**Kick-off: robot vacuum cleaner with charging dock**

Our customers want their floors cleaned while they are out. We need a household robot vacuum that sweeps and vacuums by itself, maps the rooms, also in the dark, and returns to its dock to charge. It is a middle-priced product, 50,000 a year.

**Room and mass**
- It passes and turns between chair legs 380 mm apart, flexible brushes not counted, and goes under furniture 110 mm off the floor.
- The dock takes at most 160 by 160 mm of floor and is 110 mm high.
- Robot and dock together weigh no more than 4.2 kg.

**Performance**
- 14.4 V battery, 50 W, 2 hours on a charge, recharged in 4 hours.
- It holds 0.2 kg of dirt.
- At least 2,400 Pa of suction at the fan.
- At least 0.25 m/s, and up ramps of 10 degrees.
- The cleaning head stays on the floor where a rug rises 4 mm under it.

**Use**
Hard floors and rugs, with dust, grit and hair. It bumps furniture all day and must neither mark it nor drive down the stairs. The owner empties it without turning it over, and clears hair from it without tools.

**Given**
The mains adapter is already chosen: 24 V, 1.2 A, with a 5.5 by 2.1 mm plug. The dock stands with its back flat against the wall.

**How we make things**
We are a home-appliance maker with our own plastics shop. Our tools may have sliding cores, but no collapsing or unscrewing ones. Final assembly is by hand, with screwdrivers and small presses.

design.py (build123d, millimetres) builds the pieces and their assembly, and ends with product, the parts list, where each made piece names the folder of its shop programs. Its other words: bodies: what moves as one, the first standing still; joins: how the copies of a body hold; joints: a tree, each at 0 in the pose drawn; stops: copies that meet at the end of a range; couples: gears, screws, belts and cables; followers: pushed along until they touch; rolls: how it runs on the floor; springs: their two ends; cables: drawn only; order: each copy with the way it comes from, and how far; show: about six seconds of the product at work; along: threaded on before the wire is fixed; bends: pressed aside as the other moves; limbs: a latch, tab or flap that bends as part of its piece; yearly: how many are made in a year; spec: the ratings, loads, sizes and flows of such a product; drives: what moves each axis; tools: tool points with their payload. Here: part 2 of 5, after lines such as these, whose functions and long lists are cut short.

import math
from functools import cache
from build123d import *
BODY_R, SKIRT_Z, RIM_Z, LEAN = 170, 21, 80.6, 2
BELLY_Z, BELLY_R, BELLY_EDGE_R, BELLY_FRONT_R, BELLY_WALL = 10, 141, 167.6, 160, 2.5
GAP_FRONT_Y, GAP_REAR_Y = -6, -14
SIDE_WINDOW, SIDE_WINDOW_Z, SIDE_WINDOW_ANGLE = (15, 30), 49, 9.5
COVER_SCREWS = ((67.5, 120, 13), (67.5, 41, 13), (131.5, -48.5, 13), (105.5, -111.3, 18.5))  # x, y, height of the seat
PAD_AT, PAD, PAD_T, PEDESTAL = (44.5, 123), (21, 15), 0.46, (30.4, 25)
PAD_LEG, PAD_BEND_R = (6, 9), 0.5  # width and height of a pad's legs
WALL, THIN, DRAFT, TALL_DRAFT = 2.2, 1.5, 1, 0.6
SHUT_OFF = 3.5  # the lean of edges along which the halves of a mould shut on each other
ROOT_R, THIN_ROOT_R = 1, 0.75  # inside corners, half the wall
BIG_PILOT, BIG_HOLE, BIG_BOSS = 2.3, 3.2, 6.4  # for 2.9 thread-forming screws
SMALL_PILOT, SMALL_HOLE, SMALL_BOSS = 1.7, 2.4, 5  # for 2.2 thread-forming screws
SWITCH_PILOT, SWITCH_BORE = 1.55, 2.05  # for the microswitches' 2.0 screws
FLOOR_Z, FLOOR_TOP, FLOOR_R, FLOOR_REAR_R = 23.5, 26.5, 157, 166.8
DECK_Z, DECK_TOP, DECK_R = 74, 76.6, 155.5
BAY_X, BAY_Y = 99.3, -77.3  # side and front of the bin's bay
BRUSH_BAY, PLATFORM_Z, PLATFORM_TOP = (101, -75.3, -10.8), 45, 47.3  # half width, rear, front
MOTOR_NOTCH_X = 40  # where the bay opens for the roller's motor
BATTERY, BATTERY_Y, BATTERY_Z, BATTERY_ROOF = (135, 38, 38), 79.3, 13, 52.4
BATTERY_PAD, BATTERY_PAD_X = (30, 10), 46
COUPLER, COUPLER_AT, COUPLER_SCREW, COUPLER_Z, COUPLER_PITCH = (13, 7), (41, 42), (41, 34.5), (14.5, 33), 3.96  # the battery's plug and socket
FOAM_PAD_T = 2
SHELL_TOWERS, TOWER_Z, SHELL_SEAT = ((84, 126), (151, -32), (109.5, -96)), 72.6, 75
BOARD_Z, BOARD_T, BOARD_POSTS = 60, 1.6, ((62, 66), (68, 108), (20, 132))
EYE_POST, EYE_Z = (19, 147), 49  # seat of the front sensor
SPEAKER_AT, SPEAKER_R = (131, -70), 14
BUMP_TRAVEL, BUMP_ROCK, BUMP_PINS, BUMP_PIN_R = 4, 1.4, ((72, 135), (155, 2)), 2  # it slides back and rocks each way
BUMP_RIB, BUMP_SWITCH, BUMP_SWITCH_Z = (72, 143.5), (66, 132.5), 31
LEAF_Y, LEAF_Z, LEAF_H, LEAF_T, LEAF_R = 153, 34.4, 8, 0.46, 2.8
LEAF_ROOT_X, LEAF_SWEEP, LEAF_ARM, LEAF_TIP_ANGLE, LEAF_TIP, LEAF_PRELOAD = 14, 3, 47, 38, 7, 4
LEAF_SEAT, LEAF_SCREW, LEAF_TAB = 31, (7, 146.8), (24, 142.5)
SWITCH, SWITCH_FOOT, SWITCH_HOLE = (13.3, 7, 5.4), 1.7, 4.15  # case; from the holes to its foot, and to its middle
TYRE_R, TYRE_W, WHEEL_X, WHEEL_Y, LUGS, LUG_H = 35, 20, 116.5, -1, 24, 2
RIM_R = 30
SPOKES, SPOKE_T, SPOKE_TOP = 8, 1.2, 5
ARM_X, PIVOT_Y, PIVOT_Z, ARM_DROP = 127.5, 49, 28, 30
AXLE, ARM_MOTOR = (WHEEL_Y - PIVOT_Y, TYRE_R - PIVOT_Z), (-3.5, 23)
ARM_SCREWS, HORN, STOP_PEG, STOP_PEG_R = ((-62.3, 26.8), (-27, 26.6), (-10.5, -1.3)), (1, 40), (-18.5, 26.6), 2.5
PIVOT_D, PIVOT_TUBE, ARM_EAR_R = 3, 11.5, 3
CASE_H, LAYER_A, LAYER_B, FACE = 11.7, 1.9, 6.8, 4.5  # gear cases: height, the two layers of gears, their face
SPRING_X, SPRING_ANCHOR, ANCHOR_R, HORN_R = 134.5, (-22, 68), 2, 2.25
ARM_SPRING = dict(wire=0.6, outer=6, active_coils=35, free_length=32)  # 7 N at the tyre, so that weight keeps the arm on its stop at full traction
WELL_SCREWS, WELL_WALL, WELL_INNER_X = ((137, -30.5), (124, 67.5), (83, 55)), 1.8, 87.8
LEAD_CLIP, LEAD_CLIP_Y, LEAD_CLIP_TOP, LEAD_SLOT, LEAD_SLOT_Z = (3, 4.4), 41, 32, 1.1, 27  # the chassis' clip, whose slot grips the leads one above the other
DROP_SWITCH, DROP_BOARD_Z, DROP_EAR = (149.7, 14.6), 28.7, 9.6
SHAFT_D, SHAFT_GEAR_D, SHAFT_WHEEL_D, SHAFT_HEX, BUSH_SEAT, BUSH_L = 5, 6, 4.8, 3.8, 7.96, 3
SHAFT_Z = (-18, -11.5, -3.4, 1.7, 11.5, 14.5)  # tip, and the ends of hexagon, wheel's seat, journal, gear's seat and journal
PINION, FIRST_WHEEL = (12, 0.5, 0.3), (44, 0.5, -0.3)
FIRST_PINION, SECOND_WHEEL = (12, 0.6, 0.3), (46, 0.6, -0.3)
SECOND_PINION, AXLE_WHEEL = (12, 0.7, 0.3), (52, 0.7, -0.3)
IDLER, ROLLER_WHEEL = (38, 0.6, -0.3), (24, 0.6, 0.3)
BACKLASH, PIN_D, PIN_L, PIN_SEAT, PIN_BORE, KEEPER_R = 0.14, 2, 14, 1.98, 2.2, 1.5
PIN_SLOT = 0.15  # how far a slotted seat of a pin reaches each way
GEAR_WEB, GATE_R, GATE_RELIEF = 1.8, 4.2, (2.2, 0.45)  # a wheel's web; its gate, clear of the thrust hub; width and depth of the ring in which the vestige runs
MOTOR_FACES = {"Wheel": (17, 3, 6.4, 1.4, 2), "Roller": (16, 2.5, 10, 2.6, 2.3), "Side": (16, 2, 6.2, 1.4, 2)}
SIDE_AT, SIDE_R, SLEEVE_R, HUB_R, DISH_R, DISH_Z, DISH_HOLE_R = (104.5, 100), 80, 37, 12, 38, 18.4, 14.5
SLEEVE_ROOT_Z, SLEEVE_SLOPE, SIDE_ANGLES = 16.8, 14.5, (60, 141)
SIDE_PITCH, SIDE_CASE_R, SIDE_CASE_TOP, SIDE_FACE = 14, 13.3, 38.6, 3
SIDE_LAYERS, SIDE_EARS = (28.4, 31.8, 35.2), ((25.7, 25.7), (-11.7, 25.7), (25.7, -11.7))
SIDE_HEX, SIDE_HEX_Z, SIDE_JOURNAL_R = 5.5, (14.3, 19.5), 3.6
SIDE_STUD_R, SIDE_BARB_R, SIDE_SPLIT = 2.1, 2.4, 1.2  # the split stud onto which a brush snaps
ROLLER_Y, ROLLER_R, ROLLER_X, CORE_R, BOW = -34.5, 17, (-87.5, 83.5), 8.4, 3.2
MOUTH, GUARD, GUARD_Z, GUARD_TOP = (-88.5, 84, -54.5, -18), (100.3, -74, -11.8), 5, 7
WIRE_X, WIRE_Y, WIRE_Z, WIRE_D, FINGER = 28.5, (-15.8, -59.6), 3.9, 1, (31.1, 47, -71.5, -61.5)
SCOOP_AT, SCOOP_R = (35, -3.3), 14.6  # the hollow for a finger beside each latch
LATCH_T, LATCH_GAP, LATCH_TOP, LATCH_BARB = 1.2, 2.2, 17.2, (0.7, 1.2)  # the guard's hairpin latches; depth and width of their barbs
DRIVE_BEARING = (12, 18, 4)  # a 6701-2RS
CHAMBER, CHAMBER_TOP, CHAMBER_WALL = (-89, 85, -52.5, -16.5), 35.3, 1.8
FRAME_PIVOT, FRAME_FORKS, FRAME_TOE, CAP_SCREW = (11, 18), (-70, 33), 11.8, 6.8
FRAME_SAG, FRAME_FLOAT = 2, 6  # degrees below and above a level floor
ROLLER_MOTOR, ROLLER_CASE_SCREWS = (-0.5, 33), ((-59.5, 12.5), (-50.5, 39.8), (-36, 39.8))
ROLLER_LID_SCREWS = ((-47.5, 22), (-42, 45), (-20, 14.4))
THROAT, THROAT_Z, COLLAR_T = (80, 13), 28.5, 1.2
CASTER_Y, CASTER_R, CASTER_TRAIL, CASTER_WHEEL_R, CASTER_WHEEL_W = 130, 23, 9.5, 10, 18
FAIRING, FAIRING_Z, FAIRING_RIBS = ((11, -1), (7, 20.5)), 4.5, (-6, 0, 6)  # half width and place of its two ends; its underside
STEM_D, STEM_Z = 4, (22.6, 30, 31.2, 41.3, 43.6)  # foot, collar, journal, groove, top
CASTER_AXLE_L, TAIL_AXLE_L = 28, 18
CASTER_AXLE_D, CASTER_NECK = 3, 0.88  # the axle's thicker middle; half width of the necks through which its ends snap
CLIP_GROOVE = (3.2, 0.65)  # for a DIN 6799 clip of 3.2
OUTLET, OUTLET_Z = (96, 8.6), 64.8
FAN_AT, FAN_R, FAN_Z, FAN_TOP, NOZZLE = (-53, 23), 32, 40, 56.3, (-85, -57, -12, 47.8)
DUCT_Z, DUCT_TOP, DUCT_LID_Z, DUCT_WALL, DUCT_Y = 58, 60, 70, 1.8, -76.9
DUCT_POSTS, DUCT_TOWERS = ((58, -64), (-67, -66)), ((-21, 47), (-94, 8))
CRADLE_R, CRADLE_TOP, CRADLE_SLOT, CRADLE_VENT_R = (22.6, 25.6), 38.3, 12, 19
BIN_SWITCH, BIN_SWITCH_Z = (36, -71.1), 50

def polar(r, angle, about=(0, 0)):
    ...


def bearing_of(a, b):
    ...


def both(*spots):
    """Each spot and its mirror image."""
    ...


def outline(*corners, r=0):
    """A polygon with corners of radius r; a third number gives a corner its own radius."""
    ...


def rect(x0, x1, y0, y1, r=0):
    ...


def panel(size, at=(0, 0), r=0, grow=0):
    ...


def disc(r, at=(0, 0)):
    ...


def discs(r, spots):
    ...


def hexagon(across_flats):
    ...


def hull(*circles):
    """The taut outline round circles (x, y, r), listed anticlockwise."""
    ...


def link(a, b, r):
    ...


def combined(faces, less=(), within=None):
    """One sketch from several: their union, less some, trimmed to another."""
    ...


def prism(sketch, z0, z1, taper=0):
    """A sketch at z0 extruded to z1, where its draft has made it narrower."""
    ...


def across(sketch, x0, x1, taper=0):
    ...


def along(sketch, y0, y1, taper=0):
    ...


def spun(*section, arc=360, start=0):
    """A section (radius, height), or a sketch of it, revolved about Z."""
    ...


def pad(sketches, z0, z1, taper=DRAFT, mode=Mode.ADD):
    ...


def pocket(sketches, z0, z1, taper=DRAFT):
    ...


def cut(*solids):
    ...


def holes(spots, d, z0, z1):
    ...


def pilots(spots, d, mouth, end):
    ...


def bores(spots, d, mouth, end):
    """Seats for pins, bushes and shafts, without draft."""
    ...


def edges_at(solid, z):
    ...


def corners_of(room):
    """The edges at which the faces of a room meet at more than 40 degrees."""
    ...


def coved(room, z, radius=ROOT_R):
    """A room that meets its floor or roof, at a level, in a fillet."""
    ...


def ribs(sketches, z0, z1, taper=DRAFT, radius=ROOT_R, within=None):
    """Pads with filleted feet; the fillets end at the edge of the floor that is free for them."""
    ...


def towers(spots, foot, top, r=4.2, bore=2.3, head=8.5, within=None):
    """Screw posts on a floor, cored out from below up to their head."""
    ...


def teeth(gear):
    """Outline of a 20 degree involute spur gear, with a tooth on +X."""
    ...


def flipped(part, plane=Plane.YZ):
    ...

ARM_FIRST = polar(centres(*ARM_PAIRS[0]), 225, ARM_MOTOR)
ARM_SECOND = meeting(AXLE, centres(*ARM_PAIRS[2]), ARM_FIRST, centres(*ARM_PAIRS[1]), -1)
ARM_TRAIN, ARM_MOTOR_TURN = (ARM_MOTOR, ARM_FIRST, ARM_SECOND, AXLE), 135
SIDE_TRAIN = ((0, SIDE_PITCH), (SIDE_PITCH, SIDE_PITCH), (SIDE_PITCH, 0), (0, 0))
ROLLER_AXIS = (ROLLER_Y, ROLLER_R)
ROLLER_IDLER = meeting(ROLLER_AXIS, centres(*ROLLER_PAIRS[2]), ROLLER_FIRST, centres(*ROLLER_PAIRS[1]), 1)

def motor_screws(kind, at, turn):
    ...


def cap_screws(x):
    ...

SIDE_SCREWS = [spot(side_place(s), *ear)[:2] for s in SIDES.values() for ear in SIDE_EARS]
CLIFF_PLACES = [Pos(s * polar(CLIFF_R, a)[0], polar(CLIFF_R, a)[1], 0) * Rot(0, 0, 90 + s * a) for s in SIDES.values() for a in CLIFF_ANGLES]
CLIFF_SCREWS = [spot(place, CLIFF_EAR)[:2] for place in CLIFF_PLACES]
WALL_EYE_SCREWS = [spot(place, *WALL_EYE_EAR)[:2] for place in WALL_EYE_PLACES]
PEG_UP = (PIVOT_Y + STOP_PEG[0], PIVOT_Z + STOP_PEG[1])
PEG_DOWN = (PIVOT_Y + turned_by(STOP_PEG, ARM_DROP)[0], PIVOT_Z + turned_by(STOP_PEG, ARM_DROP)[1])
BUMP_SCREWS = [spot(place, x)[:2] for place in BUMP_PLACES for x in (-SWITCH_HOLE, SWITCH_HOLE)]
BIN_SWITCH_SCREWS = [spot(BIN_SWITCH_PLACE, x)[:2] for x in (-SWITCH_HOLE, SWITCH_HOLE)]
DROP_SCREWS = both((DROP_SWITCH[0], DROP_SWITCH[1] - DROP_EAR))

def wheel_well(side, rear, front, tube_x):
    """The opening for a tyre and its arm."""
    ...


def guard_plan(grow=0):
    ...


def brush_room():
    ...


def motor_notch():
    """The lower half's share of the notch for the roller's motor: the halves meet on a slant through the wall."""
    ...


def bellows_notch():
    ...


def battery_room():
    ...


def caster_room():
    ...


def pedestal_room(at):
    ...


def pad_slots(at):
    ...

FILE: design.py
@cache
def make_chassis():
    with BuildPart() as p:
        floor = combined([disc(FLOOR_R), combined(disc(FLOOR_REAR_R), rect(-200, 200, GAP_REAR_Y - 3, 200))], [rect(-BAY_X, BAY_X, -200, BAY_Y), combined(rect(-111, 111, -200, -100), disc(164))])
        pad(floor, FLOOR_Z, FLOOR_TOP, 0)
        free = combined(floor, [rect(s * (BRUSH_BAY[0] + 1.8), s * 147, -42, 72) for s in (1, -1)])  # less the seats of the wheel covers
        # Roller bay, battery bay, and the walls of the bin's bay
        ribs(rect(-BRUSH_BAY[0] - 1.8, BRUSH_BAY[0] + 1.8, BAY_Y, BRUSH_BAY[2] + WALL, 1), FLOOR_TOP, PLATFORM_TOP, TALL_DRAFT, within=free)
        ribs([outline((s * BAY_X, -129), (s * (BAY_X + 3), -127), (s * (BAY_X + 3), BAY_Y + 3.2), (s * BAY_X, BAY_Y + 3.2)) for s in (1, -1)], FLOOR_TOP, DECK_Z - 0.2, TALL_DRAFT, within=free)
        pad([rect(s * a, s * b, BAY_Y + 0.3, BAY_Y + 2.6) for s in (1, -1) for a, b in ((56, 66), (93, BAY_X + 1.5))], PLATFORM_TOP - 1, DECK_Z - 0.2, TALL_DRAFT)
        ribs(panel(BATTERY, (0, BATTERY_Y), 4, 0.9 + WALL), FLOOR_TOP, BATTERY_ROOF + WALL)
        # Ribs, the rim, and the baffles behind the bumper's gaps
        ribs([rect(x - 0.9, x + 0.9, BRUSH_BAY[2] + 1.5, BATTERY_Y - 21) for x in (-8, 20)] + [rect(-8, 20, 23, 24.8), rect(-0.9, 0.9, BATTERY_Y + 21, CASTER_Y - 6)], FLOOR_TOP, 40)
        ribs([rect(x - 0.9, x + 0.9, BATTERY_Y + 21, 129) for x, _ in both(BOARD_POSTS[2])], FLOOR_TOP, 40)
        rim = lambda arc, start, top: spun((FLOOR_R - 2.4, FLOOR_TOP), (FLOOR_R, FLOOR_TOP), (FLOOR_R - (top - FLOOR_TOP) * 0.01, top), (FLOOR_R - 2.4 + (top - FLOOR_TOP) * 0.01, top), arc=arc, start=start)
        add([rim(10, -8.5, DECK_Z - 1), rim(10, 178.5, DECK_Z - 1), rim(28, 76, 30.5)])
        # The ribs under the floor leave a cell open for two fingers round the battery's plug
        ribs([rect(a, b, y - 0.9, y + 0.9) for a, b, y in ((-101, 101, 30), (-101, 18, 52), (86, 101, 52), (-50, 18, 5))], FLOOR_Z, 13.5)
        ribs([rect(x - 0.9, x + 0.9, -8 if x < 25 else 21, 58) for x in (-86, -50, -26, 0, 18, 86)], FLOOR_Z, 13.5)
        cut(brush_room(), bellows_notch(), battery_room())
        cut(motor_notch())
        pocket(outline((MOTOR_NOTCH_X, 18.3), (MOTOR_NOTCH_X, -19), (75, -19), (75, -65), (BRUSH_BAY[0] - 0.6, -65), (BRUSH_BAY[0] - 0.6, 18.3), r=1), PLATFORM_TOP + 1, FLOOR_Z - 1, 0.5)
        pocket([wheel_well(s, -23.5, 55, 115.8) for s in (1, -1)], FLOOR_Z, FLOOR_TOP, 0)
        # Pedestals of the charging pads
        ribs([panel(PEDESTAL, at, 6.2, 0.2) for at in both(PAD_AT)], FLOOR_Z, BELLY_Z + PAD_T)
        cut(*(pedestal_room(at) for at in both(PAD_AT)))
        pocket([slot for at in both(PAD_AT) for slot in pad_slots(at)], BELLY_Z, BELLY_Z + 4, 0)
        # Caster bearing
        ribs(disc(7.4, (0, CASTER_Y)), FLOOR_TOP, STEM_Z[2] + 2.2)
        pad(disc(4.6, (0, CASTER_Y)), STEM_Z[2] + 2.2, STEM_Z[3] - 0.2)
        cut(caster_room())
        bores([(0, CASTER_Y)], STEM_D + 0.2, STEM_Z[2], STEM_Z[4])
        # Fan cradle, whose slots and open floor let air pass over the motor and its driver; speaker seat
        ribs(disc(CRADLE_R[1], FAN_AT), FLOOR_TOP, CRADLE_TOP)
        cut(coved(prism(disc(CRADLE_R[0], FAN_AT), CRADLE_TOP, FLOOR_TOP, DRAFT), FLOOR_TOP))
        pocket([rect(CRADLE_VENT_R, CRADLE_R[1] + 2, -CRADLE_SLOT / 2, CRADLE_SLOT / 2).moved(Pos(*FAN_AT) * Rot(0, 0, 60 * k)) for k in range(6)], CRADLE_TOP, FLOOR_TOP)
        pocket(disc(CRADLE_VENT_R, FAN_AT), FLOOR_Z, FLOOR_TOP, 0)
        pad(combined(disc(SPEAKER_R + 1.7, SPEAKER_AT), disc(SPEAKER_R + 0.1, SPEAKER_AT)), FLOOR_TOP, FLOOR_TOP + 3, 0)
        # Towers and posts
        for spots, top in ((both(*SHELL_TOWERS), TOWER_Z), (both(*BOARD_POSTS[1:]), BOARD_Z), (both(EYE_POST), EYE_Z), (DUCT_TOWERS, DUCT_Z)):
            towers(spots, FLOOR_TOP, top, head=9.7, within=free)
            pilots(spots, BIG_PILOT, top, top - 8.5)
        for spots, foot, top, depth in ((both(BOARD_POSTS[0]), BATTERY_ROOF + WALL, BOARD_Z, 7), (DUCT_POSTS, PLATFORM_TOP, DUCT_Z, 9), (both(LEAF_SCREW), FLOOR_TOP, LEAF_SEAT, LEAF_SEAT - FLOOR_Z)):
            ribs(discs(BIG_BOSS / 2 + 0.2, spots), foot, top)
            pilots(spots, BIG_PILOT, top, top - depth)
        pad(discs(SMALL_BOSS / 2, BIN_SWITCH_SCREWS), PLATFORM_Z, BIN_SWITCH_Z - 7.5, 0)
        for spots, foot, top in ((BUMP_SCREWS, FLOOR_TOP, BUMP_SWITCH_Z), (BIN_SWITCH_SCREWS, PLATFORM_TOP, BIN_SWITCH_Z)):
            pad(discs(SMALL_BOSS / 2, spots), foot, top)
            pilots(spots, SWITCH_PILOT, top, top - 7.5)
        towers(WALL_EYE_SCREWS, FLOOR_TOP, SIDE_WINDOW_Z - THIN / 2, 2.6, 1.2, 7.5, floor)
        pilots(WALL_EYE_SCREWS, SMALL_PILOT, SIDE_WINDOW_Z - THIN / 2, SIDE_WINDOW_Z - THIN / 2 - 6.3)
        pad(discs(SMALL_BOSS / 2, DROP_SCREWS) + [panel((SWITCH[2], 1.6), at) for at in both((DROP_SWITCH[0], DROP_SWITCH[1] + 2))], FLOOR_TOP, DROP_BOARD_Z, 0)
        pilots(DROP_SCREWS, SMALL_PILOT, DROP_BOARD_Z, FLOOR_Z)
        # Saddles of the arms' pins, and the posts on which a dropped arm lands
        pad([rect(s * 112.6, s * 115.8, PIVOT_Y - 3.6, PIVOT_Y + 3.6) for s in (1, -1)], FLOOR_TOP, PIVOT_Z + 1.4, 0)
        pocket([rect(s * 112, s * 116, PIVOT_Y - 1.55, PIVOT_Y + 1.55) for s in (1, -1)], FLOOR_TOP, PIVOT_Z + 2, 0)
        pad([rect(s * (ARM_X + 16.2), s * (ARM_X + 19.1), PEG_DOWN[0] - 2.5, PEG_DOWN[0] + 2.5) for s in (1, -1)], FLOOR_TOP, PEG_DOWN[1] - STOP_PEG_R)
        # Clips of the wheel motors' leads, each a slot with a lead-in, which the wheel's cover shuts
        pad([panel(LEAD_CLIP, at) for at in both((WELL_INNER_X + LEAD_CLIP[0] / 2, LEAD_CLIP_Y))], FLOOR_TOP, LEAD_CLIP_TOP)
        jaw = ((LEAD_SLOT / 2, LEAD_SLOT_Z), (LEAD_SLOT / 2 + 0.05, LEAD_CLIP_TOP - 0.6), (LEAD_SLOT / 2 + 0.45, LEAD_CLIP_TOP))
        slot = outline(*((LEAD_CLIP_Y + way * y, z) for way in (1, -1) for y, z in jaw[::way]))
        cut(*(across(slot, s * WELL_INNER_X, s * (WELL_INNER_X + LEAD_CLIP[0])) for s in (1, -1)))
        # Under the floor: bosses of the modules, the bottom cover and the brush frame's hinge; the bumper's pins
        pad(discs(BIG_BOSS / 2 + 0.1, both(*WELL_SCREWS)), FLOOR_Z, 17.5)
        pilots(both(*WELL_SCREWS), BIG_PILOT, FLOOR_TOP, 18.4)
        pad(discs(SMALL_BOSS / 2 + 0.1, SIDE_SCREWS), FLOOR_Z, 20)
        pilots(SIDE_SCREWS, SMALL_PILOT, FLOOR_TOP, 20)
        pad(disc(SMALL_BOSS / 2, COUPLER_SCREW), FLOOR_Z, SKIRT_Z, 0)
        pilots([COUPLER_SCREW], SMALL_PILOT, FLOOR_TOP, SKIRT_Z)
        pad(discs(SMALL_BOSS / 2 + 0.1, CLIFF_SCREWS), FLOOR_TOP, 30.6)
        pilots(CLIFF_SCREWS, SMALL_PILOT, FLOOR_Z, 29.6)
        pad(discs(BIG_BOSS / 2 + 0.3, both(COVER_SCREWS[3])), FLOOR_TOP, 30)
        for x, y, seat in both(*COVER_SCREWS):
            ribs(disc(BIG_BOSS / 2 + 0.2, (x, y)), FLOOR_Z, seat + 1.8)
            pilots([(x, y)], BIG_PILOT, seat + 1.8, seat + 10.2)
        pad(discs(BUMP_PIN_R, both(*BUMP_PINS)), FLOOR_Z, SKIRT_Z + 0.1, 0)
        for x in FRAME_FORKS:
            pad([rect(x - 4.8, x + 4.8, FRAME_PIVOT[0] - 4.4, FRAME_PIVOT[0] + 4.4), *discs(SMALL_BOSS / 2 + 0.2, cap_screws(x))], FLOOR_Z, FRAME_PIVOT[1] - 2.1)
            cut(across(link((FRAME_PIVOT[0], 10), FRAME_PIVOT, 2.1), x - 6, x + 6))
            pocket(rect(x - 2.8, x + 2.8, FRAME_PIVOT[0] - 2.1, FRAME_PIVOT[0] + 2.1), FRAME_PIVOT[1], FLOOR_Z)
            pilots(cap_screws(x), SMALL_PILOT, FRAME_PIVOT[1] - 2.1, FLOOR_Z - 0.5)
        # Ways for shafts and leads
        pocket(discs(5.3, both(SIDE_AT)) + [panel((8.4, 4.4)).moved(place) for place in CLIFF_PLACES], FLOOR_Z, FLOOR_TOP, 0)
        pocket(panel(COUPLER, COUPLER_AT, grow=0.2), FLOOR_Z, FLOOR_TOP, 0)
    return p.part


def leaf_plan(grow):
    """Half of the bumper's spring seen from above: grow 0 is its rear face, LEAF_T its front one."""
    root = [polar(LEAF_R + LEAF_T - grow, 270 + f * LEAF_SWEEP, (LEAF_ROOT_X, LEAF_Y + LEAF_R)) for f in (0, 0.5, 1)]
    centre = polar(LEAF_R + grow, LEAF_SWEEP - 90, polar(LEAF_ARM, LEAF_SWEEP, root[2]))
    knee = [polar(LEAF_R + grow, 90 + LEAF_SWEEP - f * LEAF_TIP_ANGLE, centre) for f in (0, 0.5, 1)]
    return *root, *knee, polar(LEAF_TIP, LEAF_SWEEP - LEAF_TIP_ANGLE, knee[2])


@cache
def make_bumper_spring():
    with BuildPart() as p:
        with BuildSketch(Plane.XY.offset(LEAF_Z)):
            with BuildLine():
                inner, outer = leaf_plan(0), leaf_plan(LEAF_T)
                for face in (inner, outer):
                    Line((0, face[0][1]), face[0])
                    ThreePointArc(*face[:3])
                    Line(*face[2:4])
                    ThreePointArc(*face[3:6])
                    Line(*face[5:])
                Line(inner[-1], outer[-1])
                Line((0, inner[0][1]), (0, LEAF_Y))
            make_face()
            mirror(about=Plane.YZ)
        extrude(amount=LEAF_H)
        tab = outline((LEAF_Y, LEAF_Z + 0.1), (LEAF_Y, LEAF_SEAT, LEAF_R + LEAF_T), (LEAF_TAB[1], LEAF_SEAT), (LEAF_TAB[1], LEAF_SEAT + LEAF_T), (LEAF_Y - LEAF_T, LEAF_SEAT + LEAF_T, LEAF_R), (LEAF_Y - LEAF_T, LEAF_Z + 0.1))
        add(across(tab, -LEAF_TAB[0] / 2, LEAF_TAB[0] / 2))
        holes(both(LEAF_SCREW), BIG_HOLE, LEAF_SEAT, LEAF_SEAT + 1)
    return p.part


@cache
def make_charging_pad():
    with BuildPart() as p:
        x, top = PAD[0] / 2, PAD_LEG[1]
        add(along(outline((-x, top), (-x, 0, PAD_BEND_R + PAD_T), (x, 0, PAD_BEND_R + PAD_T), (x, top), (x - PAD_T, top), (x - PAD_T, PAD_T, PAD_BEND_R), (PAD_T - x, PAD_T, PAD_BEND_R), (PAD_T - x, top)), -PAD_LEG[0] / 2, PAD_LEG[0] / 2))
        pad(panel((PAD[0] - 2 * (PAD_BEND_R + PAD_T), PAD[1]), r=1), 0, PAD_T, 0)
        cut(across(disc(0.8, (0, top - 2.2)), -x, x))
    return p.part


# ---------------------------------------------------------------- air ducts
def intake_plan(grow):
    """The way from the bin's outlet round the scanner to the fan's eye."""
    x = OUTLET[0] / 2 + 1
    way = outline((x, DUCT_Y - 5), (x, -66, 8), (-34, -42, 12), (-40, -12, 20), (-40, FAN_AT[1]), (-70, FAN_AT[1]), (-79, -5, 20), (-79, -46, 16), (-x, -63, 8), (-x, DUCT_Y - 5))
    with BuildSketch(mode=Mode.PRIVATE) as s:
        add([way, disc(17.5, FAN_AT)])
        if grow:
            offset(amount=grow, kind=Kind.INTERSECTION)
        add(rect(-200, 200, -200, DUCT_Y - (0 if grow > 0 else 1)), mode=Mode.SUBTRACT)
    return s.face()


EXHAUST_OUTER = ((NOZZLE[0] - 1.3, NOZZLE[2] + 3), (-88, -30), (-101, -42.2), (-154, -42.2))
EXHAUST_INNER = ((NOZZLE[1] + 1.3, NOZZLE[2] + 3), (-58, -42), (-88, -67.5), (-103, -68.5), (-117, -86), (-121, -106))
SILENCER, SILENCER_ENDS = (8, 33), ((-148, -43.3), (-119.6, -93.5))  # thickness and height; where it meets the walls


@cache
def make_air_duct():
    with BuildPart() as p:
        plate = outline((53, DUCT_Y), (53, -73.9), (63, -73.9), (63, -58), (-24, -32), (-30, 0), (-14, 42), (-17, 53), (-45, 56), (-72, 52), (-86, 36), (-86, 16), (-100, 13), (-100, -40.5), (-156, -40.5), (-146, -78), (-121, -108.5), (-115.5, -87), (-102, -72), (-69, -71), (-67, -73.9), (-53, -73.9), (-53, DUCT_Y), r=0.8)
        pad(plate, DUCT_Z, DUCT_TOP, 0)
        # Intake, on top
        ribs(intake_plan(DUCT_WALL), DUCT_TOP, DUCT_LID_Z, radius=DUCT_WALL / 2, within=plate)
        cut(coved(prism(intake_plan(0), DUCT_LID_Z, DUCT_TOP, DRAFT), DUCT_TOP, DUCT_WALL / 2))
        pocket(disc(14, FAN_AT), DUCT_Z, DUCT_TOP, 0)
        # Exhaust, underneath: its walls stand on the roller bay and on the floor beyond it
        ribs([combined([link(a, b, 1.1) for a, b in zip(way, way[1:])]) for way in (EXHAUST_OUTER, EXHAUST_INNER)], DUCT_Z, FLOOR_TOP + 0.2, TALL_DRAFT, within=plate)
        pocket(rect(-BRUSH_BAY[0] - 2.4, 0, -90, 0), FLOOR_TOP, PLATFORM_TOP + 0.1, 0.5)
        ribs(rect(-52, 26, DUCT_Y + 0.2, DUCT_Y + 1.8), DUCT_Z, PLATFORM_TOP + 0.1, within=plate)
        # Collar round the fan's gasket
        pad(combined(disc(FAN_GASKET_R[1] + 1.8, FAN_AT), disc(FAN_GASKET_R[1] + 0.3, FAN_AT)), DUCT_Z, DUCT_Z - 0.8, 0)
        holes(DUCT_POSTS + DUCT_TOWERS, BIG_HOLE, DUCT_Z, DUCT_TOP)
    return p.part


@cache
def make_duct_lid():
    with BuildPart() as p:
        pad(intake_plan(DUCT_WALL), DUCT_LID_Z, DUCT_LID_Z + DUCT_WALL, 0)
        pad(combined(intake_plan(-0.25), [intake_plan(-1.45), rect(-200, 200, -200, DUCT_Y + 4)]), DUCT_LID_Z, DUCT_LID_Z - 1.2, 0)
    return p.part


GASKET_T, FAN_GASKET_R, OUTLET_GASKET = 2.5, (21.6, 26.6), ((104, 15.4), (97, 9))

@cache
def make_fan_gasket():
    with BuildPart() as p:
        pad(combined(disc(FAN_GASKET_R[1]), disc(FAN_GASKET_R[0])), 0, GASKET_T, 0)
    return p.part


@cache
def make_outlet_gasket():
    with BuildPart() as p:
        pad(combined(panel(OUTLET_GASKET[0], r=2), panel(OUTLET_GASKET[1], r=2)), 0, GASKET_T, 0)
    return p.part


@cache
def make_battery_pad():
    with BuildPart() as p:
        pad(panel(BATTERY_PAD, r=1), 0, FOAM_PAD_T, 0)
    return p.part


SILENCER_SIZE = (round(math.dist(*SILENCER_ENDS)), SILENCER[1])


@cache
def make_silencer():
    with BuildPart() as p:
        pad(panel(SILENCER_SIZE, r=1), 0, SILENCER[0], 0)
    return p.part


# ---------------------------------------------------------------- gears
def gear_wheel(gear, face, hub_r):
    """A toothed wheel, cored from both faces to a web."""
    pad(teeth(gear), 0, face, 0)
    rim = gear[1] * (gear[0] / 2 - 1.25 + gear[2]) - 1.5
    if face > 3:
        for z0, z1 in ((0, (face - GEAR_WEB) / 2), ((face + GEAR_WEB) / 2, face)):
            pocket(combined(disc(rim), disc(hub_r)), z0, z1, 0)


def gate_relief(at, face, way):
    """The ring in a floor or lid in which the vestige of a gear's gate runs."""
    width, depth = GATE_RELIEF
    pocket(combined(disc(GATE_R + width / 2, at), disc(GATE_R - width / 2, at)), face, face + way * depth, 0)


def pin_slot(at, toward, z0, z1):
    """One pin locates a lid; the other stands in a slot that points at it."""
    pocket(link(*(polar(s * PIN_SLOT, bearing_of(at, toward), at) for s in (1, -1)), (PIN_D + 0.05) / 2), z0, z1, 0)


def cluster(wheel, pinion, face, narrower=0):
    """A wheel and the next pinion in one piece, with a thrust hub at each end."""
    with BuildPart() as p:
        gear_wheel(wheel, face - narrower, pinion[1] * (pinion[0] / 2 + 1.3) + 0.1)
        pad(teeth(pinion), face - narrower, 2 * face + 0.4, 0)
        pad(disc(2.2), -0.25, 2 * face + 0.65, 0)
        if face > 3:
            pocket(combined(disc(pinion[1] * (pinion[0] / 2 + 1.3) + 0.2), disc(2.6)), 0, (face - GEAR_WEB) / 2, 0)
        bores([(0, 0)], PIN_BORE, -0.25, 2 * face + 1)
    return p.part


def d_shaft(kind, grow=0):
    r = MOTOR_FACES[kind][4] / 2 + grow
    return combined(disc(r), rect(r - 0.4, 2, -2, 2))


def pin_section(length):
    r = PIN_D / 2
    return [(0, 0), (r - 0.2, 0), (r, 0.2), (r, length - 0.3), (r - 0.2, length), (0, length)]


def knurled_pin(length):
    # Knurled where it is pressed into plastic, like the wheel shaft and the caster's stem; all are drawn smooth
    with BuildPart() as p:
        add(spun(*pin_section(length)))
    return p.part


@cache
def make_gear_pin():
    return knurled_pin(PIN_L)


@cache
def make_caster_axle():
    """The wheel turns on its thicker middle, whose shoulders keep it between the walls of the caster's pocket."""
    with BuildPart() as p:
        middle, half = CASTER_AXLE_L / 2, CASTER_WHEEL_W / 2 + 0.4
        add(spun(*pin_section(CASTER_AXLE_L)))
        pad(disc(CASTER_AXLE_D / 2), middle - half, middle + half, 0)
    return p.part


@cache
def make_tail_axle():
    return knurled_pin(TAIL_AXLE_L)


def pinion_for(kind):
    """A light press fit: the flat of the motor's shaft drives it, and a post of the gear case keeps it from walking off."""
    with BuildPart() as p:
        pad(teeth(PINION), 0, FACE, 0)
        pocket(d_shaft(kind, -0.01), 0, FACE, 0)
    return p.part


@cache
def make_motor_pinion():
    return pinion_for("Wheel")


@cache
def make_roller_pinion():
    return pinion_for("Roller")


@cache
def make_first_gear():
    return cluster(FIRST_WHEEL, FIRST_PINION, FACE)


@cache
def make_second_gear():
    return cluster(SECOND_WHEEL, SECOND_PINION, FACE)


@cache
def make_side_gear():
    """Its wheel is narrowed to pass over the gate of the wheel below."""
    return cluster(FIRST_WHEEL, PINION, SIDE_FACE, GATE_RELIEF[1])


@cache
def make_axle_gear():
    with BuildPart() as p:
        gear_wheel(AXLE_WHEEL, FACE, 5.4)
        pad(disc(5.4), FACE, 2 * FACE)
        bores([(0, 0)], SHAFT_GEAR_D - 0.04, 0, 2 * FACE + 1)
        pocket(disc(SHAFT_GEAR_D / 2 + 0.3), 2 * FACE, FACE + 0.7, 3)
    return p.part


@cache
def make_idler_gear():
    with BuildPart() as p:
        gear_wheel(IDLER, FACE, 2.8)
        pad(disc(2.7), -0.25, 2 * FACE + 0.65, 0.5)
        bores([(0, 0)], PIN_BORE, -0.25, 2 * FACE + 1)
    return p.part


# ---------------------------------------------------------------- drive wheels
def case_walls(plan, z0, z1):
    """The wall of a gear case round plan(grow), on its floor."""
    pad(plan(0), 0, z1)
    cut(coved(prism(plan(-THIN + 0.1), z1, z0, DRAFT), z0, THIN_ROOT_R))


def motor_seat(kind, at, turn, z0, z1):
    _, thread, spigot, _, _ = MOTOR_FACES[kind]
    holes([at], spigot + 0.2, z0, z1)
    holes(motor_screws(kind, at, turn), thread + 0.2, z0, z1)


def arm_plan(grow=0):
    return hull((*AXLE, 20.8 + grow), (*ARM_SECOND, 16.3 + grow), (0, 0, 5 + grow), (*ARM_MOTOR, 13.7 + grow))


def arm_plate():
    """Floor and lid of an arm: its outline, a screw's ear and the spring's horn."""
    return combined([arm_plan(), link(ARM_SCREWS[0], polar(19, bearing_of(AXLE, ARM_SCREWS[0]), AXLE), ARM_EAR_R), hull((*HORN, 3.6), (-4, 30, 7))])


@cache
def make_right_arm_case():
    with BuildPart() as p:
        pad(arm_plate(), 0, THIN)
        case_walls(arm_plan, THIN, CASE_H)
        ribs(discs(SMALL_BOSS / 2 + 0.3, ARM_SCREWS) + [disc(3.9)], THIN, CASE_H, radius=THIN_ROOT_R, within=arm_plate())
        pad(disc(HORN_R + 0.1, HORN), THIN, CASE_H + THIN, TALL_DRAFT)
        pad(disc(3.7), 0, -PIVOT_TUBE)
        pad(disc(5.9, AXLE), 0, -2.8, 0)
        bores([AXLE], BUSH_SEAT, THIN, -1.5)
        holes([AXLE], SHAFT_D + 0.6, -3, 0)
        holes([(0, 0)], PIVOT_D + 0.2, -PIVOT_TUBE, CASE_H)
        pocket(disc(PIVOT_D / 2 + 0.35), CASE_H, 2.8 - PIVOT_TUBE, TALL_DRAFT)
        holes([ARM_FIRST, ARM_SECOND], PIN_SEAT, 0, THIN)
        gate_relief(ARM_FIRST, THIN, -1)
        pilots(ARM_SCREWS, SMALL_PILOT, CASE_H, THIN + 0.3)
        motor_seat("Wheel", ARM_MOTOR, ARM_MOTOR_TURN, 0, THIN)
    return p.part


@cache
def make_right_arm_lid():
    with BuildPart() as p:
        top = CASE_H + THIN
        pad(arm_plate(), CASE_H, top, 0)
        pad(discs(2.4, (ARM_FIRST, ARM_SECOND)), top, top + 2.2, 0)
        pad(disc(5.7, AXLE), top, top + 2.5, 0)
        pad([link(STOP_PEG, at, 0.6) for at in (ARM_FIRST, ARM_SECOND)], top, top + 2, 0)
        pad(disc(3.7), top, top + 2.7, 0)
        pad(disc(KEEPER_R, ARM_MOTOR), CASE_H, LAYER_B)
        pad(disc(STOP_PEG_R + 0.05, STOP_PEG), top, DROP_SWITCH[0] + 1 - ARM_X, 0.5)
        pocket(disc(1.1, STOP_PEG), CASE_H, DROP_SWITCH[0] - 0.8 - ARM_X, TALL_DRAFT)
        bores([AXLE], BUSH_SEAT, CASE_H, CASE_H + 3)
        bores([ARM_FIRST, ARM_SECOND], PIN_D + 0.05, CASE_H, 14.3)
        pin_slot(ARM_FIRST, ARM_SECOND, CASE_H, 14.3)
        gate_relief(ARM_SECOND, CASE_H, 1)
        holes([AXLE], SHAFT_D + 0.6, CASE_H, top + 3)
        bores([(0, 0)], PIVOT_D + 0.2, top + 2.7, CASE_H)
        holes([HORN], 2 * HORN_R + 0.1, CASE_H, top)
        holes(ARM_SCREWS, SMALL_HOLE, CASE_H, top)
    return p.part


@cache
def make_left_arm_case():
    return flipped(make_right_arm_case())


@cache
def make_left_arm_lid():
    return flipped(make_right_arm_lid())


def shaft_section():
    tip, flats, seat, gear, journal, end = SHAFT_Z
    corner, a, b, c = SHAFT_HEX / math.sqrt(3), SHAFT_WHEEL_D / 2, SHAFT_D / 2, SHAFT_GEAR_D / 2
    return [(0, tip), (corner - 0.5, tip), (corner, tip + 0.6), (corner, flats), (a, flats + 0.4), (a, seat), (b, seat + 0.3), (b, gear), (c, gear), (c, journal), (b, journal), (b, end - 0.4), (b - 0.3, end), (0, end)]


@cache
def make_wheel_shaft():
    """The hexagon drives the hub, and the knurled seat behind it holds the hub on."""
    with BuildPart() as p:
        add(spun(*shaft_section()))
        pocket(combined(disc(SHAFT_D), hexagon(SHAFT_HEX)), *SHAFT_Z[:2], 0)
    return p.part


@cache
def make_wheel_hub():
    """About the middle of the tyre, z outboard."""
    with BuildPart() as p:
        w = TYRE_W / 2 - 0.5
        add(spun((0, -w), (RIM_R - 0.1, -w), (RIM_R, -1), (RIM_R + 1, -1), (RIM_R + 1, 1), (RIM_R, 1), (RIM_R - 0.1, w), (RIM_R - 1.8, w), (RIM_R - 1.9, SPOKE_TOP), (4.85, SPOKE_TOP), (4.8, 7.6), (0, 7.6)))
        # The cells between the spokes, with all their corners rounded
        spokes = [rect(0, RIM_R, -SPOKE_T / 2, SPOKE_T / 2).moved(Rot(0, 0, a)) for a in (0, 360 / SPOKES)]
        cell = combined(disc(RIM_R - 1.9), [disc(4.85), *spokes], outline((0, 0), (2 * RIM_R, 0), polar(2 * RIM_R, 360 / SPOKES)))
        cell = coved(prism(cell.fillet_2d(ROOT_R + 0.1, cell.vertices()), SPOKE_TOP, 2 - w, DRAFT), 2 - w, SPOKE_T * 0.55)
        with PolarLocations(0, SPOKES):
            cut(cell)
        pocket(combined(disc(RIM_R - 3), disc(7)), -w, 0.4 - w, 0)
        # The shaft is pressed in until its tip stands on the floor of the hexagon
        tip, flats, seat = (z + ARM_X - WHEEL_X for z in SHAFT_Z[:3])
        bores([(0, 0)], SHAFT_WHEEL_D - 0.04, seat, flats)
        pocket(hexagon(SHAFT_HEX + 0.1), flats, tip, TALL_DRAFT)
    return p.part


def tread():
    step, root = 360 / LUGS, TYRE_R - LUG_H
    return outline(*(polar(r, k * step + a) for k in range(LUGS) for r, a in ((root, -0.36 * step), (TYRE_R, -0.29 * step), (TYRE_R, 0), (TYRE_R, 0.29 * step), (root, 0.36 * step))))


@cache
def make_tyre():
    with BuildPart() as p:
        w = TYRE_W / 2
        pad(tread(), 0, w)
        pad(tread().moved(Rot(0, 0, 180 / LUGS)), 0, -w)
        cut(spun((0, -w), (RIM_R - 0.1, -w), (RIM_R - 0.1, 0.5 - w), (RIM_R, -1), (RIM_R + 1, -1), (RIM_R + 1, 1), (RIM_R, 1), (RIM_R - 0.1, w - 0.5), (RIM_R - 0.1, w), (0, w)))
    return p.part


def well_body(less, z0):
    """The fixed cover of the right wheel, so far inside its outer faces."""
    inner, step, outer, motor = 103 + less, ARM_X + 2.5 - less, ARM_X + 18 - less, WELL_INNER_X + less
    rear, lane, bay, front = -39.5 + less, -25.5 + less, 18.6 + less, 62.3 - less
    plan = outline((inner, rear), (step, rear), (step, lane), (outer, lane), (outer, front), (motor, front), (motor, bay), (inner, bay), r=2.6 - less / 2)
    arch = outline((rear - 1, 20), (rear - 1, 73.3 - less, 33 - less), (front + 1, 73.3 - less, 12 - less), (front + 1, 20))
    return (prism(plan, z0, 74, TALL_DRAFT) & across(arch, 80, 150)) - prism(rect(step - 0.45, 160, -60, 80), 75, 61.4 - less, 0.5)


def well_window():
    """The way of the arm's horn and spring."""
    return prism(rect(ARM_X - 1.6, ARM_X + 14.8, 0.4, 57.6), 75, 56, SHUT_OFF)


def lead_notch():
    """The way of the motor's leads through the inner wall, over their clip."""
    top, rear, front = LEAD_CLIP_TOP + 0.4, *(LEAD_CLIP_Y + way * (LEAD_CLIP[1] / 2 + 0.3) for way in (-1, 1))
    lean = (top - 20) * math.tan(math.radians(SHUT_OFF))
    return across(outline((rear - lean, 20), (rear, top, 0.5), (front, top, 0.5), (front + lean, 20)), WELL_INNER_X - 2, WELL_INNER_X + 4)


def well_room():
    room = well_body(WELL_WALL, FLOOR_TOP - 0.01).solid()
    return room.fillet(WELL_WALL / 2, [e for e in corners_of(room) if e.bounding_box().min.Z > FLOOR_TOP + 1 and not room.is_inside(e @ 0.5 + Vector(0, 0, 0.1))])


def peg_slot():
    """The way of the arm's peg through the outer wall."""
    top, rear, front = PEG_UP[1] + STOP_PEG_R + 1, PEG_DOWN[0] - 3.6, PEG_UP[0] + 3.4
    lean = (top - 20) * math.tan(math.radians(SHUT_OFF))
    return across(outline((rear - lean, 20), (rear, top, 2), (front, top, 2), (front + lean, 20)), ARM_X + 15, ARM_X + 22)


@cache
def make_right_wheel_cover():
    with BuildPart() as p:
        add(well_body(0, FLOOR_TOP))
        pad([link(at, (at[0] + dx, at[1] + dy), 3.7) for at, (dx, dy) in zip(WELL_SCREWS, ((0, 5), (0, -5), (5, 0)))], FLOOR_TOP, FLOOR_TOP + 2, 0)
        pad([rect(a, b, PIVOT_Y - 3.4, PIVOT_Y + 3.4) for a, b in ((85.5, 89), (ARM_X + 17, ARM_X + 21.6))], FLOOR_TOP, PIVOT_Z + 3.4)
        cut(well_room())
        pad(disc(ANCHOR_R + 0.1, (SPRING_X, SPRING_ANCHOR[0])), 60.5, 72, 0.5)
        cut(well_window(), lead_notch())
        # The rib on which the arm's rear ear carries the robot; seats of the pivot pin; the slot for the arm's peg
        ear = (PIVOT_Y + ARM_SCREWS[0][0], PIVOT_Z + ARM_SCREWS[0][1])
        pad(rect(ARM_X + 0.4, ARM_X + 16.6, ear[0] - 1.2, ear[0] + 1.2), 60, ear[1] + ARM_EAR_R)
        cut(across(link((PIVOT_Y, 20), (PIVOT_Y, PIVOT_Z), 1.55), 87.1, ARM_X + 20))
        cut(peg_slot())
        holes(WELL_SCREWS, BIG_HOLE, FLOOR_TOP, FLOOR_TOP + 2)
    return p.part


@cache
def make_left_wheel_cover():
    return flipped(make_right_wheel_cover())


def coil(spring, length):
    with BuildPart() as p:
        pad(combined(disc(spring["outer"] / 2), disc(spring["outer"] / 2 - spring["wire"])), 0, length, 0)
    return p.part


ARM_SPRING_Y = (SPRING_ANCHOR[0] + ANCHOR_R + 0.05, PIVOT_Y + HORN[0] - HORN_R - 0.05)


@cache
def make_arm_spring():
    return coil(ARM_SPRING, ARM_SPRING_Y[1] - ARM_SPRING_Y[0])


# ---------------------------------------------------------------- caster
CASTER_TOP = 22.6  # the rim stays clear of the chassis' floor when the stem leans in its bore
CASTER_POCKET = (CASTER_WHEEL_W + 1, 2 * CASTER_WHEEL_R + 1.6)


def caster_pocket(grow=0):
    return prism(panel(CASTER_POCKET, (0, -CASTER_TRAIL), 4 + grow, grow + 0.3), FAIRING_Z - 1, 2 * CASTER_WHEEL_R + 0.8 + grow, DRAFT)


def caster_bowl(less):
    return spun((0, 7 + less), (CASTER_R - 0.3 - less, 7 + less, 11 - less), (CASTER_R - less, CASTER_TOP + less), (0, CASTER_TOP + less))


def fairing(less):
    """The wedge ahead of the wheel that lifts the caster over an edge."""
    (wide, rear), (narrow, front) = FAIRING
    side = outline((rear, FAIRING_Z + less), (9 - less / 3, FAIRING_Z + less, 12 - less), (front + 1 - less, 13 + less / 2), (front + 1 - less, 18), (rear, 18))
    plan = combined(outline((wide - less, rear), (narrow - less, front + 2), (less - narrow, front + 2), (less - wide, rear)), within=disc(CASTER_R - 1.8 - less))
    return across(side, -wide, wide) & prism(plan, 18, 0, 2)


@cache
def make_caster_body():
    with BuildPart() as p:
        add([caster_bowl(0), fairing(0)])
        add([fairing(-0.5) & prism(link((x, 2), (x * 0.6, FAIRING[1][1] - 1.5), 0.9), 18, 0, 1) for x in FAIRING_RIBS])
        cut(caster_bowl(2), fairing(2) & prism(rect(-20, 20, 3.3, 30), 18, 0, DRAFT))
        add(caster_pocket(1.8) & caster_bowl(0.5))
        pad(disc(4.3), 2 * CASTER_WHEEL_R + 1, STEM_Z[1])
        add([prism(s, FAIRING_Z, CASTER_TOP - 1, DRAFT) & (caster_bowl(0.5) + fairing(0.5)) for s in (disc(4.5), rect(-0.9, 0.9, 0, CASTER_R), rect(-CASTER_R, CASTER_R, -CASTER_TRAIL - 2.4, -CASTER_TRAIL + 2.4))])
        cut(caster_pocket())
        bores([(0, 0)], STEM_D - 0.04, STEM_Z[1], STEM_Z[0] - 0.3)
        # Seats into which the axle snaps from below: each has a neck between two fingers, which slits set free
        y, z, neck = -CASTER_TRAIL, CASTER_WHEEL_R, CASTER_NECK
        mouth = outline((y - neck, z), (y - neck, z - 1.2), (y - 1.6, z - 4), (y + 1.6, z - 4), (y + neck, z - 1.2), (y + neck, z))
        slits = [rect(y - 0.5, y + 0.5, z - 0.5, z + 5), rect(y - 3, y - 2, 0, z + 5), rect(y + 2, y + 3, 0, z + 5)]
        cut(*(across(s, -CASTER_R, CASTER_R) for s in [disc(PIN_D / 2 + 0.02, (y, z)), mouth, *slits]))
    return p.part


def barrel(r, w, crown, bore):
    """A small roller, cored from both ends, about its middle."""
    with BuildPart() as p:
        with BuildSketch(Plane.XZ):
            with BuildLine():
                ThreePointArc((r - crown, -w / 2), (r, 0), (r - crown, w / 2))
                Polyline((r - crown, w / 2), (bore / 2 + w / 130, w / 2), (bore / 2 - 0.02, 0), (bore / 2 + w / 130, -w / 2), (r - crown, -w / 2))
            make_face()
        revolve(axis=Axis.Z)
        hub, rim = bore / 2 + r / 5.5, r - crown - r / 7
        cut(*(spun((hub, way * w / 2), (rim, way * w / 2), (rim - w / 90, way), (hub + w / 90, way)) for way in (1, -1)))
    return p.part


@cache
def make_caster_wheel():
    return barrel(CASTER_WHEEL_R, CASTER_WHEEL_W, 2, CASTER_AXLE_D + 0.2)


def stem_section():
    foot, collar, journal, groove, top = STEM_Z
    r = STEM_D / 2
    return [(0, foot), (r - 0.3, foot), (r, foot + 0.4), (r, collar), (3.5, collar), (3.5, journal), (r, journal), (r, top - 0.4), (r - 0.3, top), (0, top)]


@cache
def make_caster_stem():
    with BuildPart() as p:
        add(spun(*stem_section()))
        pocket(combined(disc(STEM_D), disc(CLIP_GROOVE[0] / 2)), STEM_Z[3], STEM_Z[3] + CLIP_GROOVE[1], 0)
    return p.part


# ---------------------------------------------------------------- side brushes
def side_plan(grow=0):
    return rect(-SIDE_CASE_R - grow, SIDE_PITCH + SIDE_CASE_R + grow, -SIDE_CASE_R - grow, SIDE_PITCH + SIDE_CASE_R + grow, SIDE_CASE_R + grow)


def side_plate():
    return combined([side_plan()] + [link(ear, polar(4, bearing_of(ear, (SIDE_PITCH / 2, SIDE_PITCH / 2)), ear), 3) for ear in SIDE_EARS])


@cache
def make_side_case():
    with BuildPart() as p:
        floor = FLOOR_TOP + THIN
        pad(side_plate(), FLOOR_TOP, SIDE_CASE_TOP)
        pocket(side_plan(0.15 - THIN), SIDE_CASE_TOP, floor, TALL_DRAFT)
        pad(disc(2.3, SIDE_TRAIN[1]), floor, SIDE_LAYERS[1] - 0.4)
        pad(disc(KEEPER_R, SIDE_TRAIN[0]), floor, SIDE_CASE_TOP + THIN - LAYER_B)
        pad(disc(5.15), FLOOR_TOP, SIDE_HEX_Z[1] + 0.6)
        holes([(0, 0)], 2 * SIDE_JOURNAL_R + 0.1, SIDE_HEX_Z[1], floor)
        pocket(disc(SIDE_JOURNAL_R + 0.17), floor, SIDE_HEX_Z[1] + 3.2)
        holes(SIDE_TRAIN[1:3], PIN_SEAT, FLOOR_TOP, SIDE_CASE_TOP)
        pocket(discs(SMALL_HOLE / 2 + 0.15, SIDE_EARS), SIDE_CASE_TOP, FLOOR_TOP, 0.5)
    return p.part


@cache
def make_side_lid():
    with BuildPart() as p:
        top = SIDE_CASE_TOP + THIN
        pad(side_plate(), SIDE_CASE_TOP, top, 0)
        pad(disc(2.25, SIDE_TRAIN[2]), SIDE_CASE_TOP, SIDE_LAYERS[2])
        pad(disc(2.25), SIDE_CASE_TOP, SIDE_LAYERS[1] - 0.2)
        holes(SIDE_TRAIN[1:3], PIN_D + 0.05, FLOOR_TOP, top)
        pin_slot(SIDE_TRAIN[1], SIDE_TRAIN[2], SIDE_CASE_TOP, top)
        gate_relief(SIDE_TRAIN[1], SIDE_CASE_TOP, 1)
        holes([(0, 0)], PIN_SEAT, FLOOR_TOP, top)
        holes(SIDE_EARS, SMALL_HOLE, SIDE_CASE_TOP, top)
        motor_seat("Side", SIDE_TRAIN[0], 90, SIDE_CASE_TOP, top)
    return p.part


@cache
def make_brush_gear():
    with BuildPart() as p:
        pad(teeth(FIRST_WHEEL), SIDE_LAYERS[0], SIDE_LAYERS[0] + SIDE_FACE, 0)
        pad(disc(5), SIDE_LAYERS[0], SIDE_LAYERS[0] - 0.25, 0)
        pad(disc(SIDE_JOURNAL_R), SIDE_LAYERS[0], SIDE_HEX_Z[1])
        pad(hexagon(SIDE_HEX), SIDE_HEX_Z[1], SIDE_HEX_Z[0], 0.5)
        bores([(0, 0)], PIN_BORE, SIDE_LAYERS[0] + SIDE_FACE, 21.5)
        # The stud, whose halves spring together when the brush is pushed on or pulled off
        low, high = SIDE_HEX_Z
        add(spun((0, low + 0.5), (SIDE_STUD_R, low + 0.5), (SIDE_STUD_R, low - 1.2), (SIDE_BARB_R, low - 1.63), (SIDE_BARB_R, low - 1.9), (SIDE_STUD_R - 0.4, low - 3), (0, low - 3)))
        pocket(rect(-5, 5, -SIDE_SPLIT / 2, SIDE_SPLIT / 2), low - 4, high + 0.5, 0)
    return p.part


SLEEVE = Pos(0, 0, SLEEVE_ROOT_Z) * Rot(0, 90 + SLEEVE_SLOPE, 0)  # z runs out along an arm of the brush
SLEEVE_L, TUFT_R, TUFT_DEPTH = SLEEVE_R / math.cos(math.radians(SLEEVE_SLOPE)), 1.3, 12
HUB_Z, HUB_CORE_R, HUB_FLANGE = (11, 19.3), 5, (9, 13.8, 15.2)  # radius, underside and top of the flange


@cache
def make_brush_hub():
    """The stiff core of a side brush; the holes in its flange key the soft part."""
    with BuildPart() as p:
        r, low, high = HUB_FLANGE
        pad(disc(HUB_CORE_R + 0.05), low, HUB_Z[0])
        pad(disc(HUB_CORE_R + 0.05), high, HUB_Z[1])
        pad(disc(r), low, high, 0)
        holes([polar(r - 2, 60 * k + 30) for k in range(6)], 2, low, high)
        pocket(hexagon(SIDE_HEX + 0.2), HUB_Z[1], SIDE_HEX_Z[0], 0.5)
        holes([(0, 0)], 2 * SIDE_BARB_R + 0.8, HUB_Z[0], SIDE_HEX_Z[0] - 1.3)
        holes([(0, 0)], 2 * SIDE_STUD_R + 0.2, *HUB_Z)
    return p.part


@cache
def make_side_brush():
    """A soft cap with three sleeves, moulded over the hub and the tufts' roots; the sleeves fold away from what they meet."""
    with BuildPart() as p:
        inner, floor = HUB_CORE_R - 0.2, HUB_FLANGE[2] + 1.4
        add(spun((inner, HUB_Z[0]), (HUB_CORE_R + 0.5, HUB_Z[0]), (HUB_R, 13.2, 3), (HUB_R - 0.3, HUB_Z[1]), (HUB_R - 1.9, HUB_Z[1]), (HUB_R - 2, floor), (inner, floor)))
        with PolarLocations(0, 3):
            add(prism(disc(2.2), HUB_R - 1.5, SLEEVE_L).moved(SLEEVE))
            cut(prism(disc(TUFT_R), SLEEVE_L - TUFT_DEPTH, SLEEVE_L).moved(SLEEVE))
        cut(make_brush_hub())
    return p.part


@cache
def make_brush_tuft():
    with BuildPart() as p:
        add(prism(disc(TUFT_R), SLEEVE_L - TUFT_DEPTH, SLEEVE_L).moved(SLEEVE))
        with BuildSketch(Plane(SLEEVE * Pos(0, 0, SLEEVE_L))):
            Circle(TUFT_R)
        with BuildSketch(Plane(Pos(SIDE_R, 0, 0.9) * Rot(0, 98, 0))):
            Ellipse(0.9, 4)
        loft()
    return p.part


# ---------------------------------------------------------------- main roller and its frame
def chamber(grow, z0):
    """The roller's room, grown to the outside of its wall."""
    left, right, rear, front = CHAMBER
    side = outline((rear - grow - 0.6, 0), (rear - grow - 0.6, CHAMBER_TOP + grow, 1 + grow), (front + grow + 0.2, CHAMBER_TOP + grow, ROLLER_R + 1 + grow), (front + grow + 0.2, 0))
    return (prism(rect(left - grow - 0.3, right + 5, rear - grow - 0.3, front + grow + 0.2, 0 if grow else 1.5 * ROOT_R), z0, 40, TALL_DRAFT) & across(side, left - 5, right + (0 if grow else 1)))


END_CAP = (-97, -89.2, 7, 24.5)  # from x to x, half width, top
SHELF, SHELF_TOP, SHELF_RIB_TOP = (-98.5, -72.2, -13.6), 9, 15  # left, rear and front of the frame's sole
LATCH_X = FINGER[0] + LATCH_GAP + LATCH_T  # the face that a finger presses


def end_cap_room():
    room = prism(rect(END_CAP[0] - 0.3, CHAMBER[0] + 1, ROLLER_Y - END_CAP[2] - 0.2, ROLLER_Y + END_CAP[2] + 0.2), GUARD_TOP, END_CAP[3] + 0.1, TALL_DRAFT)
    return room.fillet(THIN_ROOT_R, [e for e in corners_of(room) if (e @ 0.5).Z > GUARD_TOP + 1 and (e @ 0.5).X < CHAMBER[0]])


def finger_room(side, grow=0):
    """The scoop for a finger, and the shaft in which a latch stands."""
    x0, x1, top = FINGER[0] - LATCH_T - 0.6 - grow, LATCH_X + 2.2 + grow, SCOOP_AT[1] + SCOOP_R + 1.6
    y0, y1 = max(FINGER[2] + 0.5 - grow, SHELF[1]), FINGER[3] + 0.2 + grow
    scoop = along(disc(SCOOP_R + grow, (side * SCOOP_AT[0], SCOOP_AT[1])), y0, y1) & prism(rect(side * x0, side * 60, y0, y1), GUARD_TOP, top, DRAFT)
    return scoop + prism(rect(side * x0, side * x1, y0, y1), GUARD_TOP, top, DRAFT)


def barb_lanes():
    """From y to y: the two edges of a latch, which carry its barbs."""
    rear, front = FINGER[2] + 0.9, FINGER[3] - 0.2
    return (rear, rear + LATCH_BARB[1]), (front - LATCH_BARB[1], front)


def latch_ledges():
    (rear_edge, rear_lane), (front_lane, front_edge) = barb_lanes()
    return [rect(s * (LATCH_X + 0.1), s * (LATCH_X + 2.2), *y) for s in (1, -1) for y in ((rear_edge - 0.6, rear_lane), (front_lane, front_edge + 0.6))]


def collar_window():
    """The slot in the sole through which the mould reaches the underside of the throat's collar."""
    x = THROAT[0] / 2 + COLLAR_T + 1.5
    return prism(rect(-x, x, CHAMBER[2] - CHAMBER_WALL - 4.5, CHAMBER[2] + 0.2), GUARD_TOP, THROAT_Z, SHUT_OFF)


def throat(y0, y1, grow=0):
    return along(panel(THROAT, (0, THROAT_Z), 1, grow), y0, y1, DRAFT)


@cache
def make_brush_frame():
    with BuildPart() as p:
        left, right, rear, front = CHAMBER
        pad(combined(guard_plan(-1.8), within=rect(-200, right, -200, 200)), GUARD_TOP, SHELF_TOP, 0)
        add(chamber(CHAMBER_WALL, GUARD_TOP))
        pad(rect(SHELF[0], left, ROLLER_Y - END_CAP[2] - 2, ROLLER_Y + END_CAP[2] + 2), SHELF_TOP, END_CAP[3] + 1.9, TALL_DRAFT)
        fillet([e for e in p.edges() if abs((e @ 0.5).X - left + 2) < 0.3 and abs((e @ 0.5).Y - ROLLER_Y) < END_CAP[2] + 2.5 and SHELF_TOP + 1 < (e @ 0.5).Z < END_CAP[3] + 2], ROOT_R)
        fillet([e for e in edges_at(p.part, SHELF_TOP) if SHELF[0] + 1 < (e @ 0.5).X < right - 1 and rear - 3 < (e @ 0.5).Y < front + 2.4], THIN_ROOT_R)
        add([finger_room(s, 1.6) for s in (1, -1)])
        # Bosses of the gear case; ribs of the sole
        for y, z in ROLLER_CASE_SCREWS:
            foot = CHAMBER_TOP + 1 if y > rear else SHELF_TOP - 1
            add(across(combined([disc(2.4, (y, z)), outline((y - 2.5, foot), (y + 2.5, foot), (y + 2.4, z), (y - 2.4, z))]), right - 7, right))
        ribs([rect(x - 0.8, x + 0.8, SHELF[1] + 1, rear - 1) for x in (-80, -62, 62)], SHELF_TOP, SHELF_RIB_TOP, radius=THIN_ROOT_R)
        cut(collar_window() - chamber(CHAMBER_WALL, GUARD_TOP))
        add(along(panel(THROAT, (0, THROAT_Z), 2.2, COLLAR_T), rear - 1, rear - CHAMBER_WALL - 3))
        # Two forks, each with a bar that turns in the chassis; their toes and backs are the stops
        back = FLOOR_Z - (FRAME_PIVOT[0] - BRUSH_BAY[2]) * math.tan(math.radians(FRAME_FLOAT))
        toe = FLOOR_Z - FRAME_TOE * math.tan(math.radians(FRAME_SAG))
        arm = outline((front + 1, SHELF_TOP), (SHELF[2], SHELF_TOP), (SHELF[2] + 0.3, 14), (FRAME_PIVOT[0] + FRAME_TOE + 0.2, 14, 2), (FRAME_PIVOT[0] + FRAME_TOE, toe), (20, toe), (FRAME_PIVOT[0], FLOOR_Z - 0.1), (BRUSH_BAY[2], back), (front + 1, back))
        for x in FRAME_FORKS:
            add([across(arm, x + s * 4, x + s * 9) & prism(rect(x + s * 4.85, x + s * 7.75, -30, 30), SHELF_TOP, 30, TALL_DRAFT) for s in (1, -1)])
            add(across(disc(2, FRAME_PIVOT), x - 6, x + 6))
        cut(chamber(0, GUARD_TOP - 0.01), end_cap_room(), finger_room(1), finger_room(-1))
        pocket(disc(2, (END_CAP[1], ROLLER_Y)), END_CAP[3], END_CAP[3] + 0.8, 0)  # takes the vestige of the end cap's gate
        cut(throat(rear - CHAMBER_WALL - 3, rear + 0.5))
        pad(latch_ledges(), GUARD_TOP, SHELF_TOP, 0)
        cut(*(across(disc(SMALL_PILOT / 2, at), right - 6.2, right) for at in ROLLER_CASE_SCREWS))
    return p.part


@cache
def make_hinge_cap():
    with BuildPart() as p:
        top = FRAME_PIVOT[1] - 2.1
        pad(panel((9, 2 * CAP_SCREW + 8), (0, FRAME_PIVOT[0]), 1.5), top - 2.6, top, 0)
        holes(cap_screws(0), 4.6, 0, top - 1.4)
        holes(cap_screws(0), SMALL_HOLE, 0, top)
    return p.part


def roller_plan(grow=0):
    return hull((*ROLLER_AXIS, DRIVE_BEARING[1] / 2 + 1.7 + grow), (*ROLLER_MOTOR, 14.6 + grow), (*ROLLER_IDLER, 13.9 + grow))


def roller_plate():
    return combined([roller_plan()] + [link(ear, polar(4, bearing_of(ear, ROLLER_IDLER), ear), 2.8) for ear in ROLLER_LID_SCREWS])
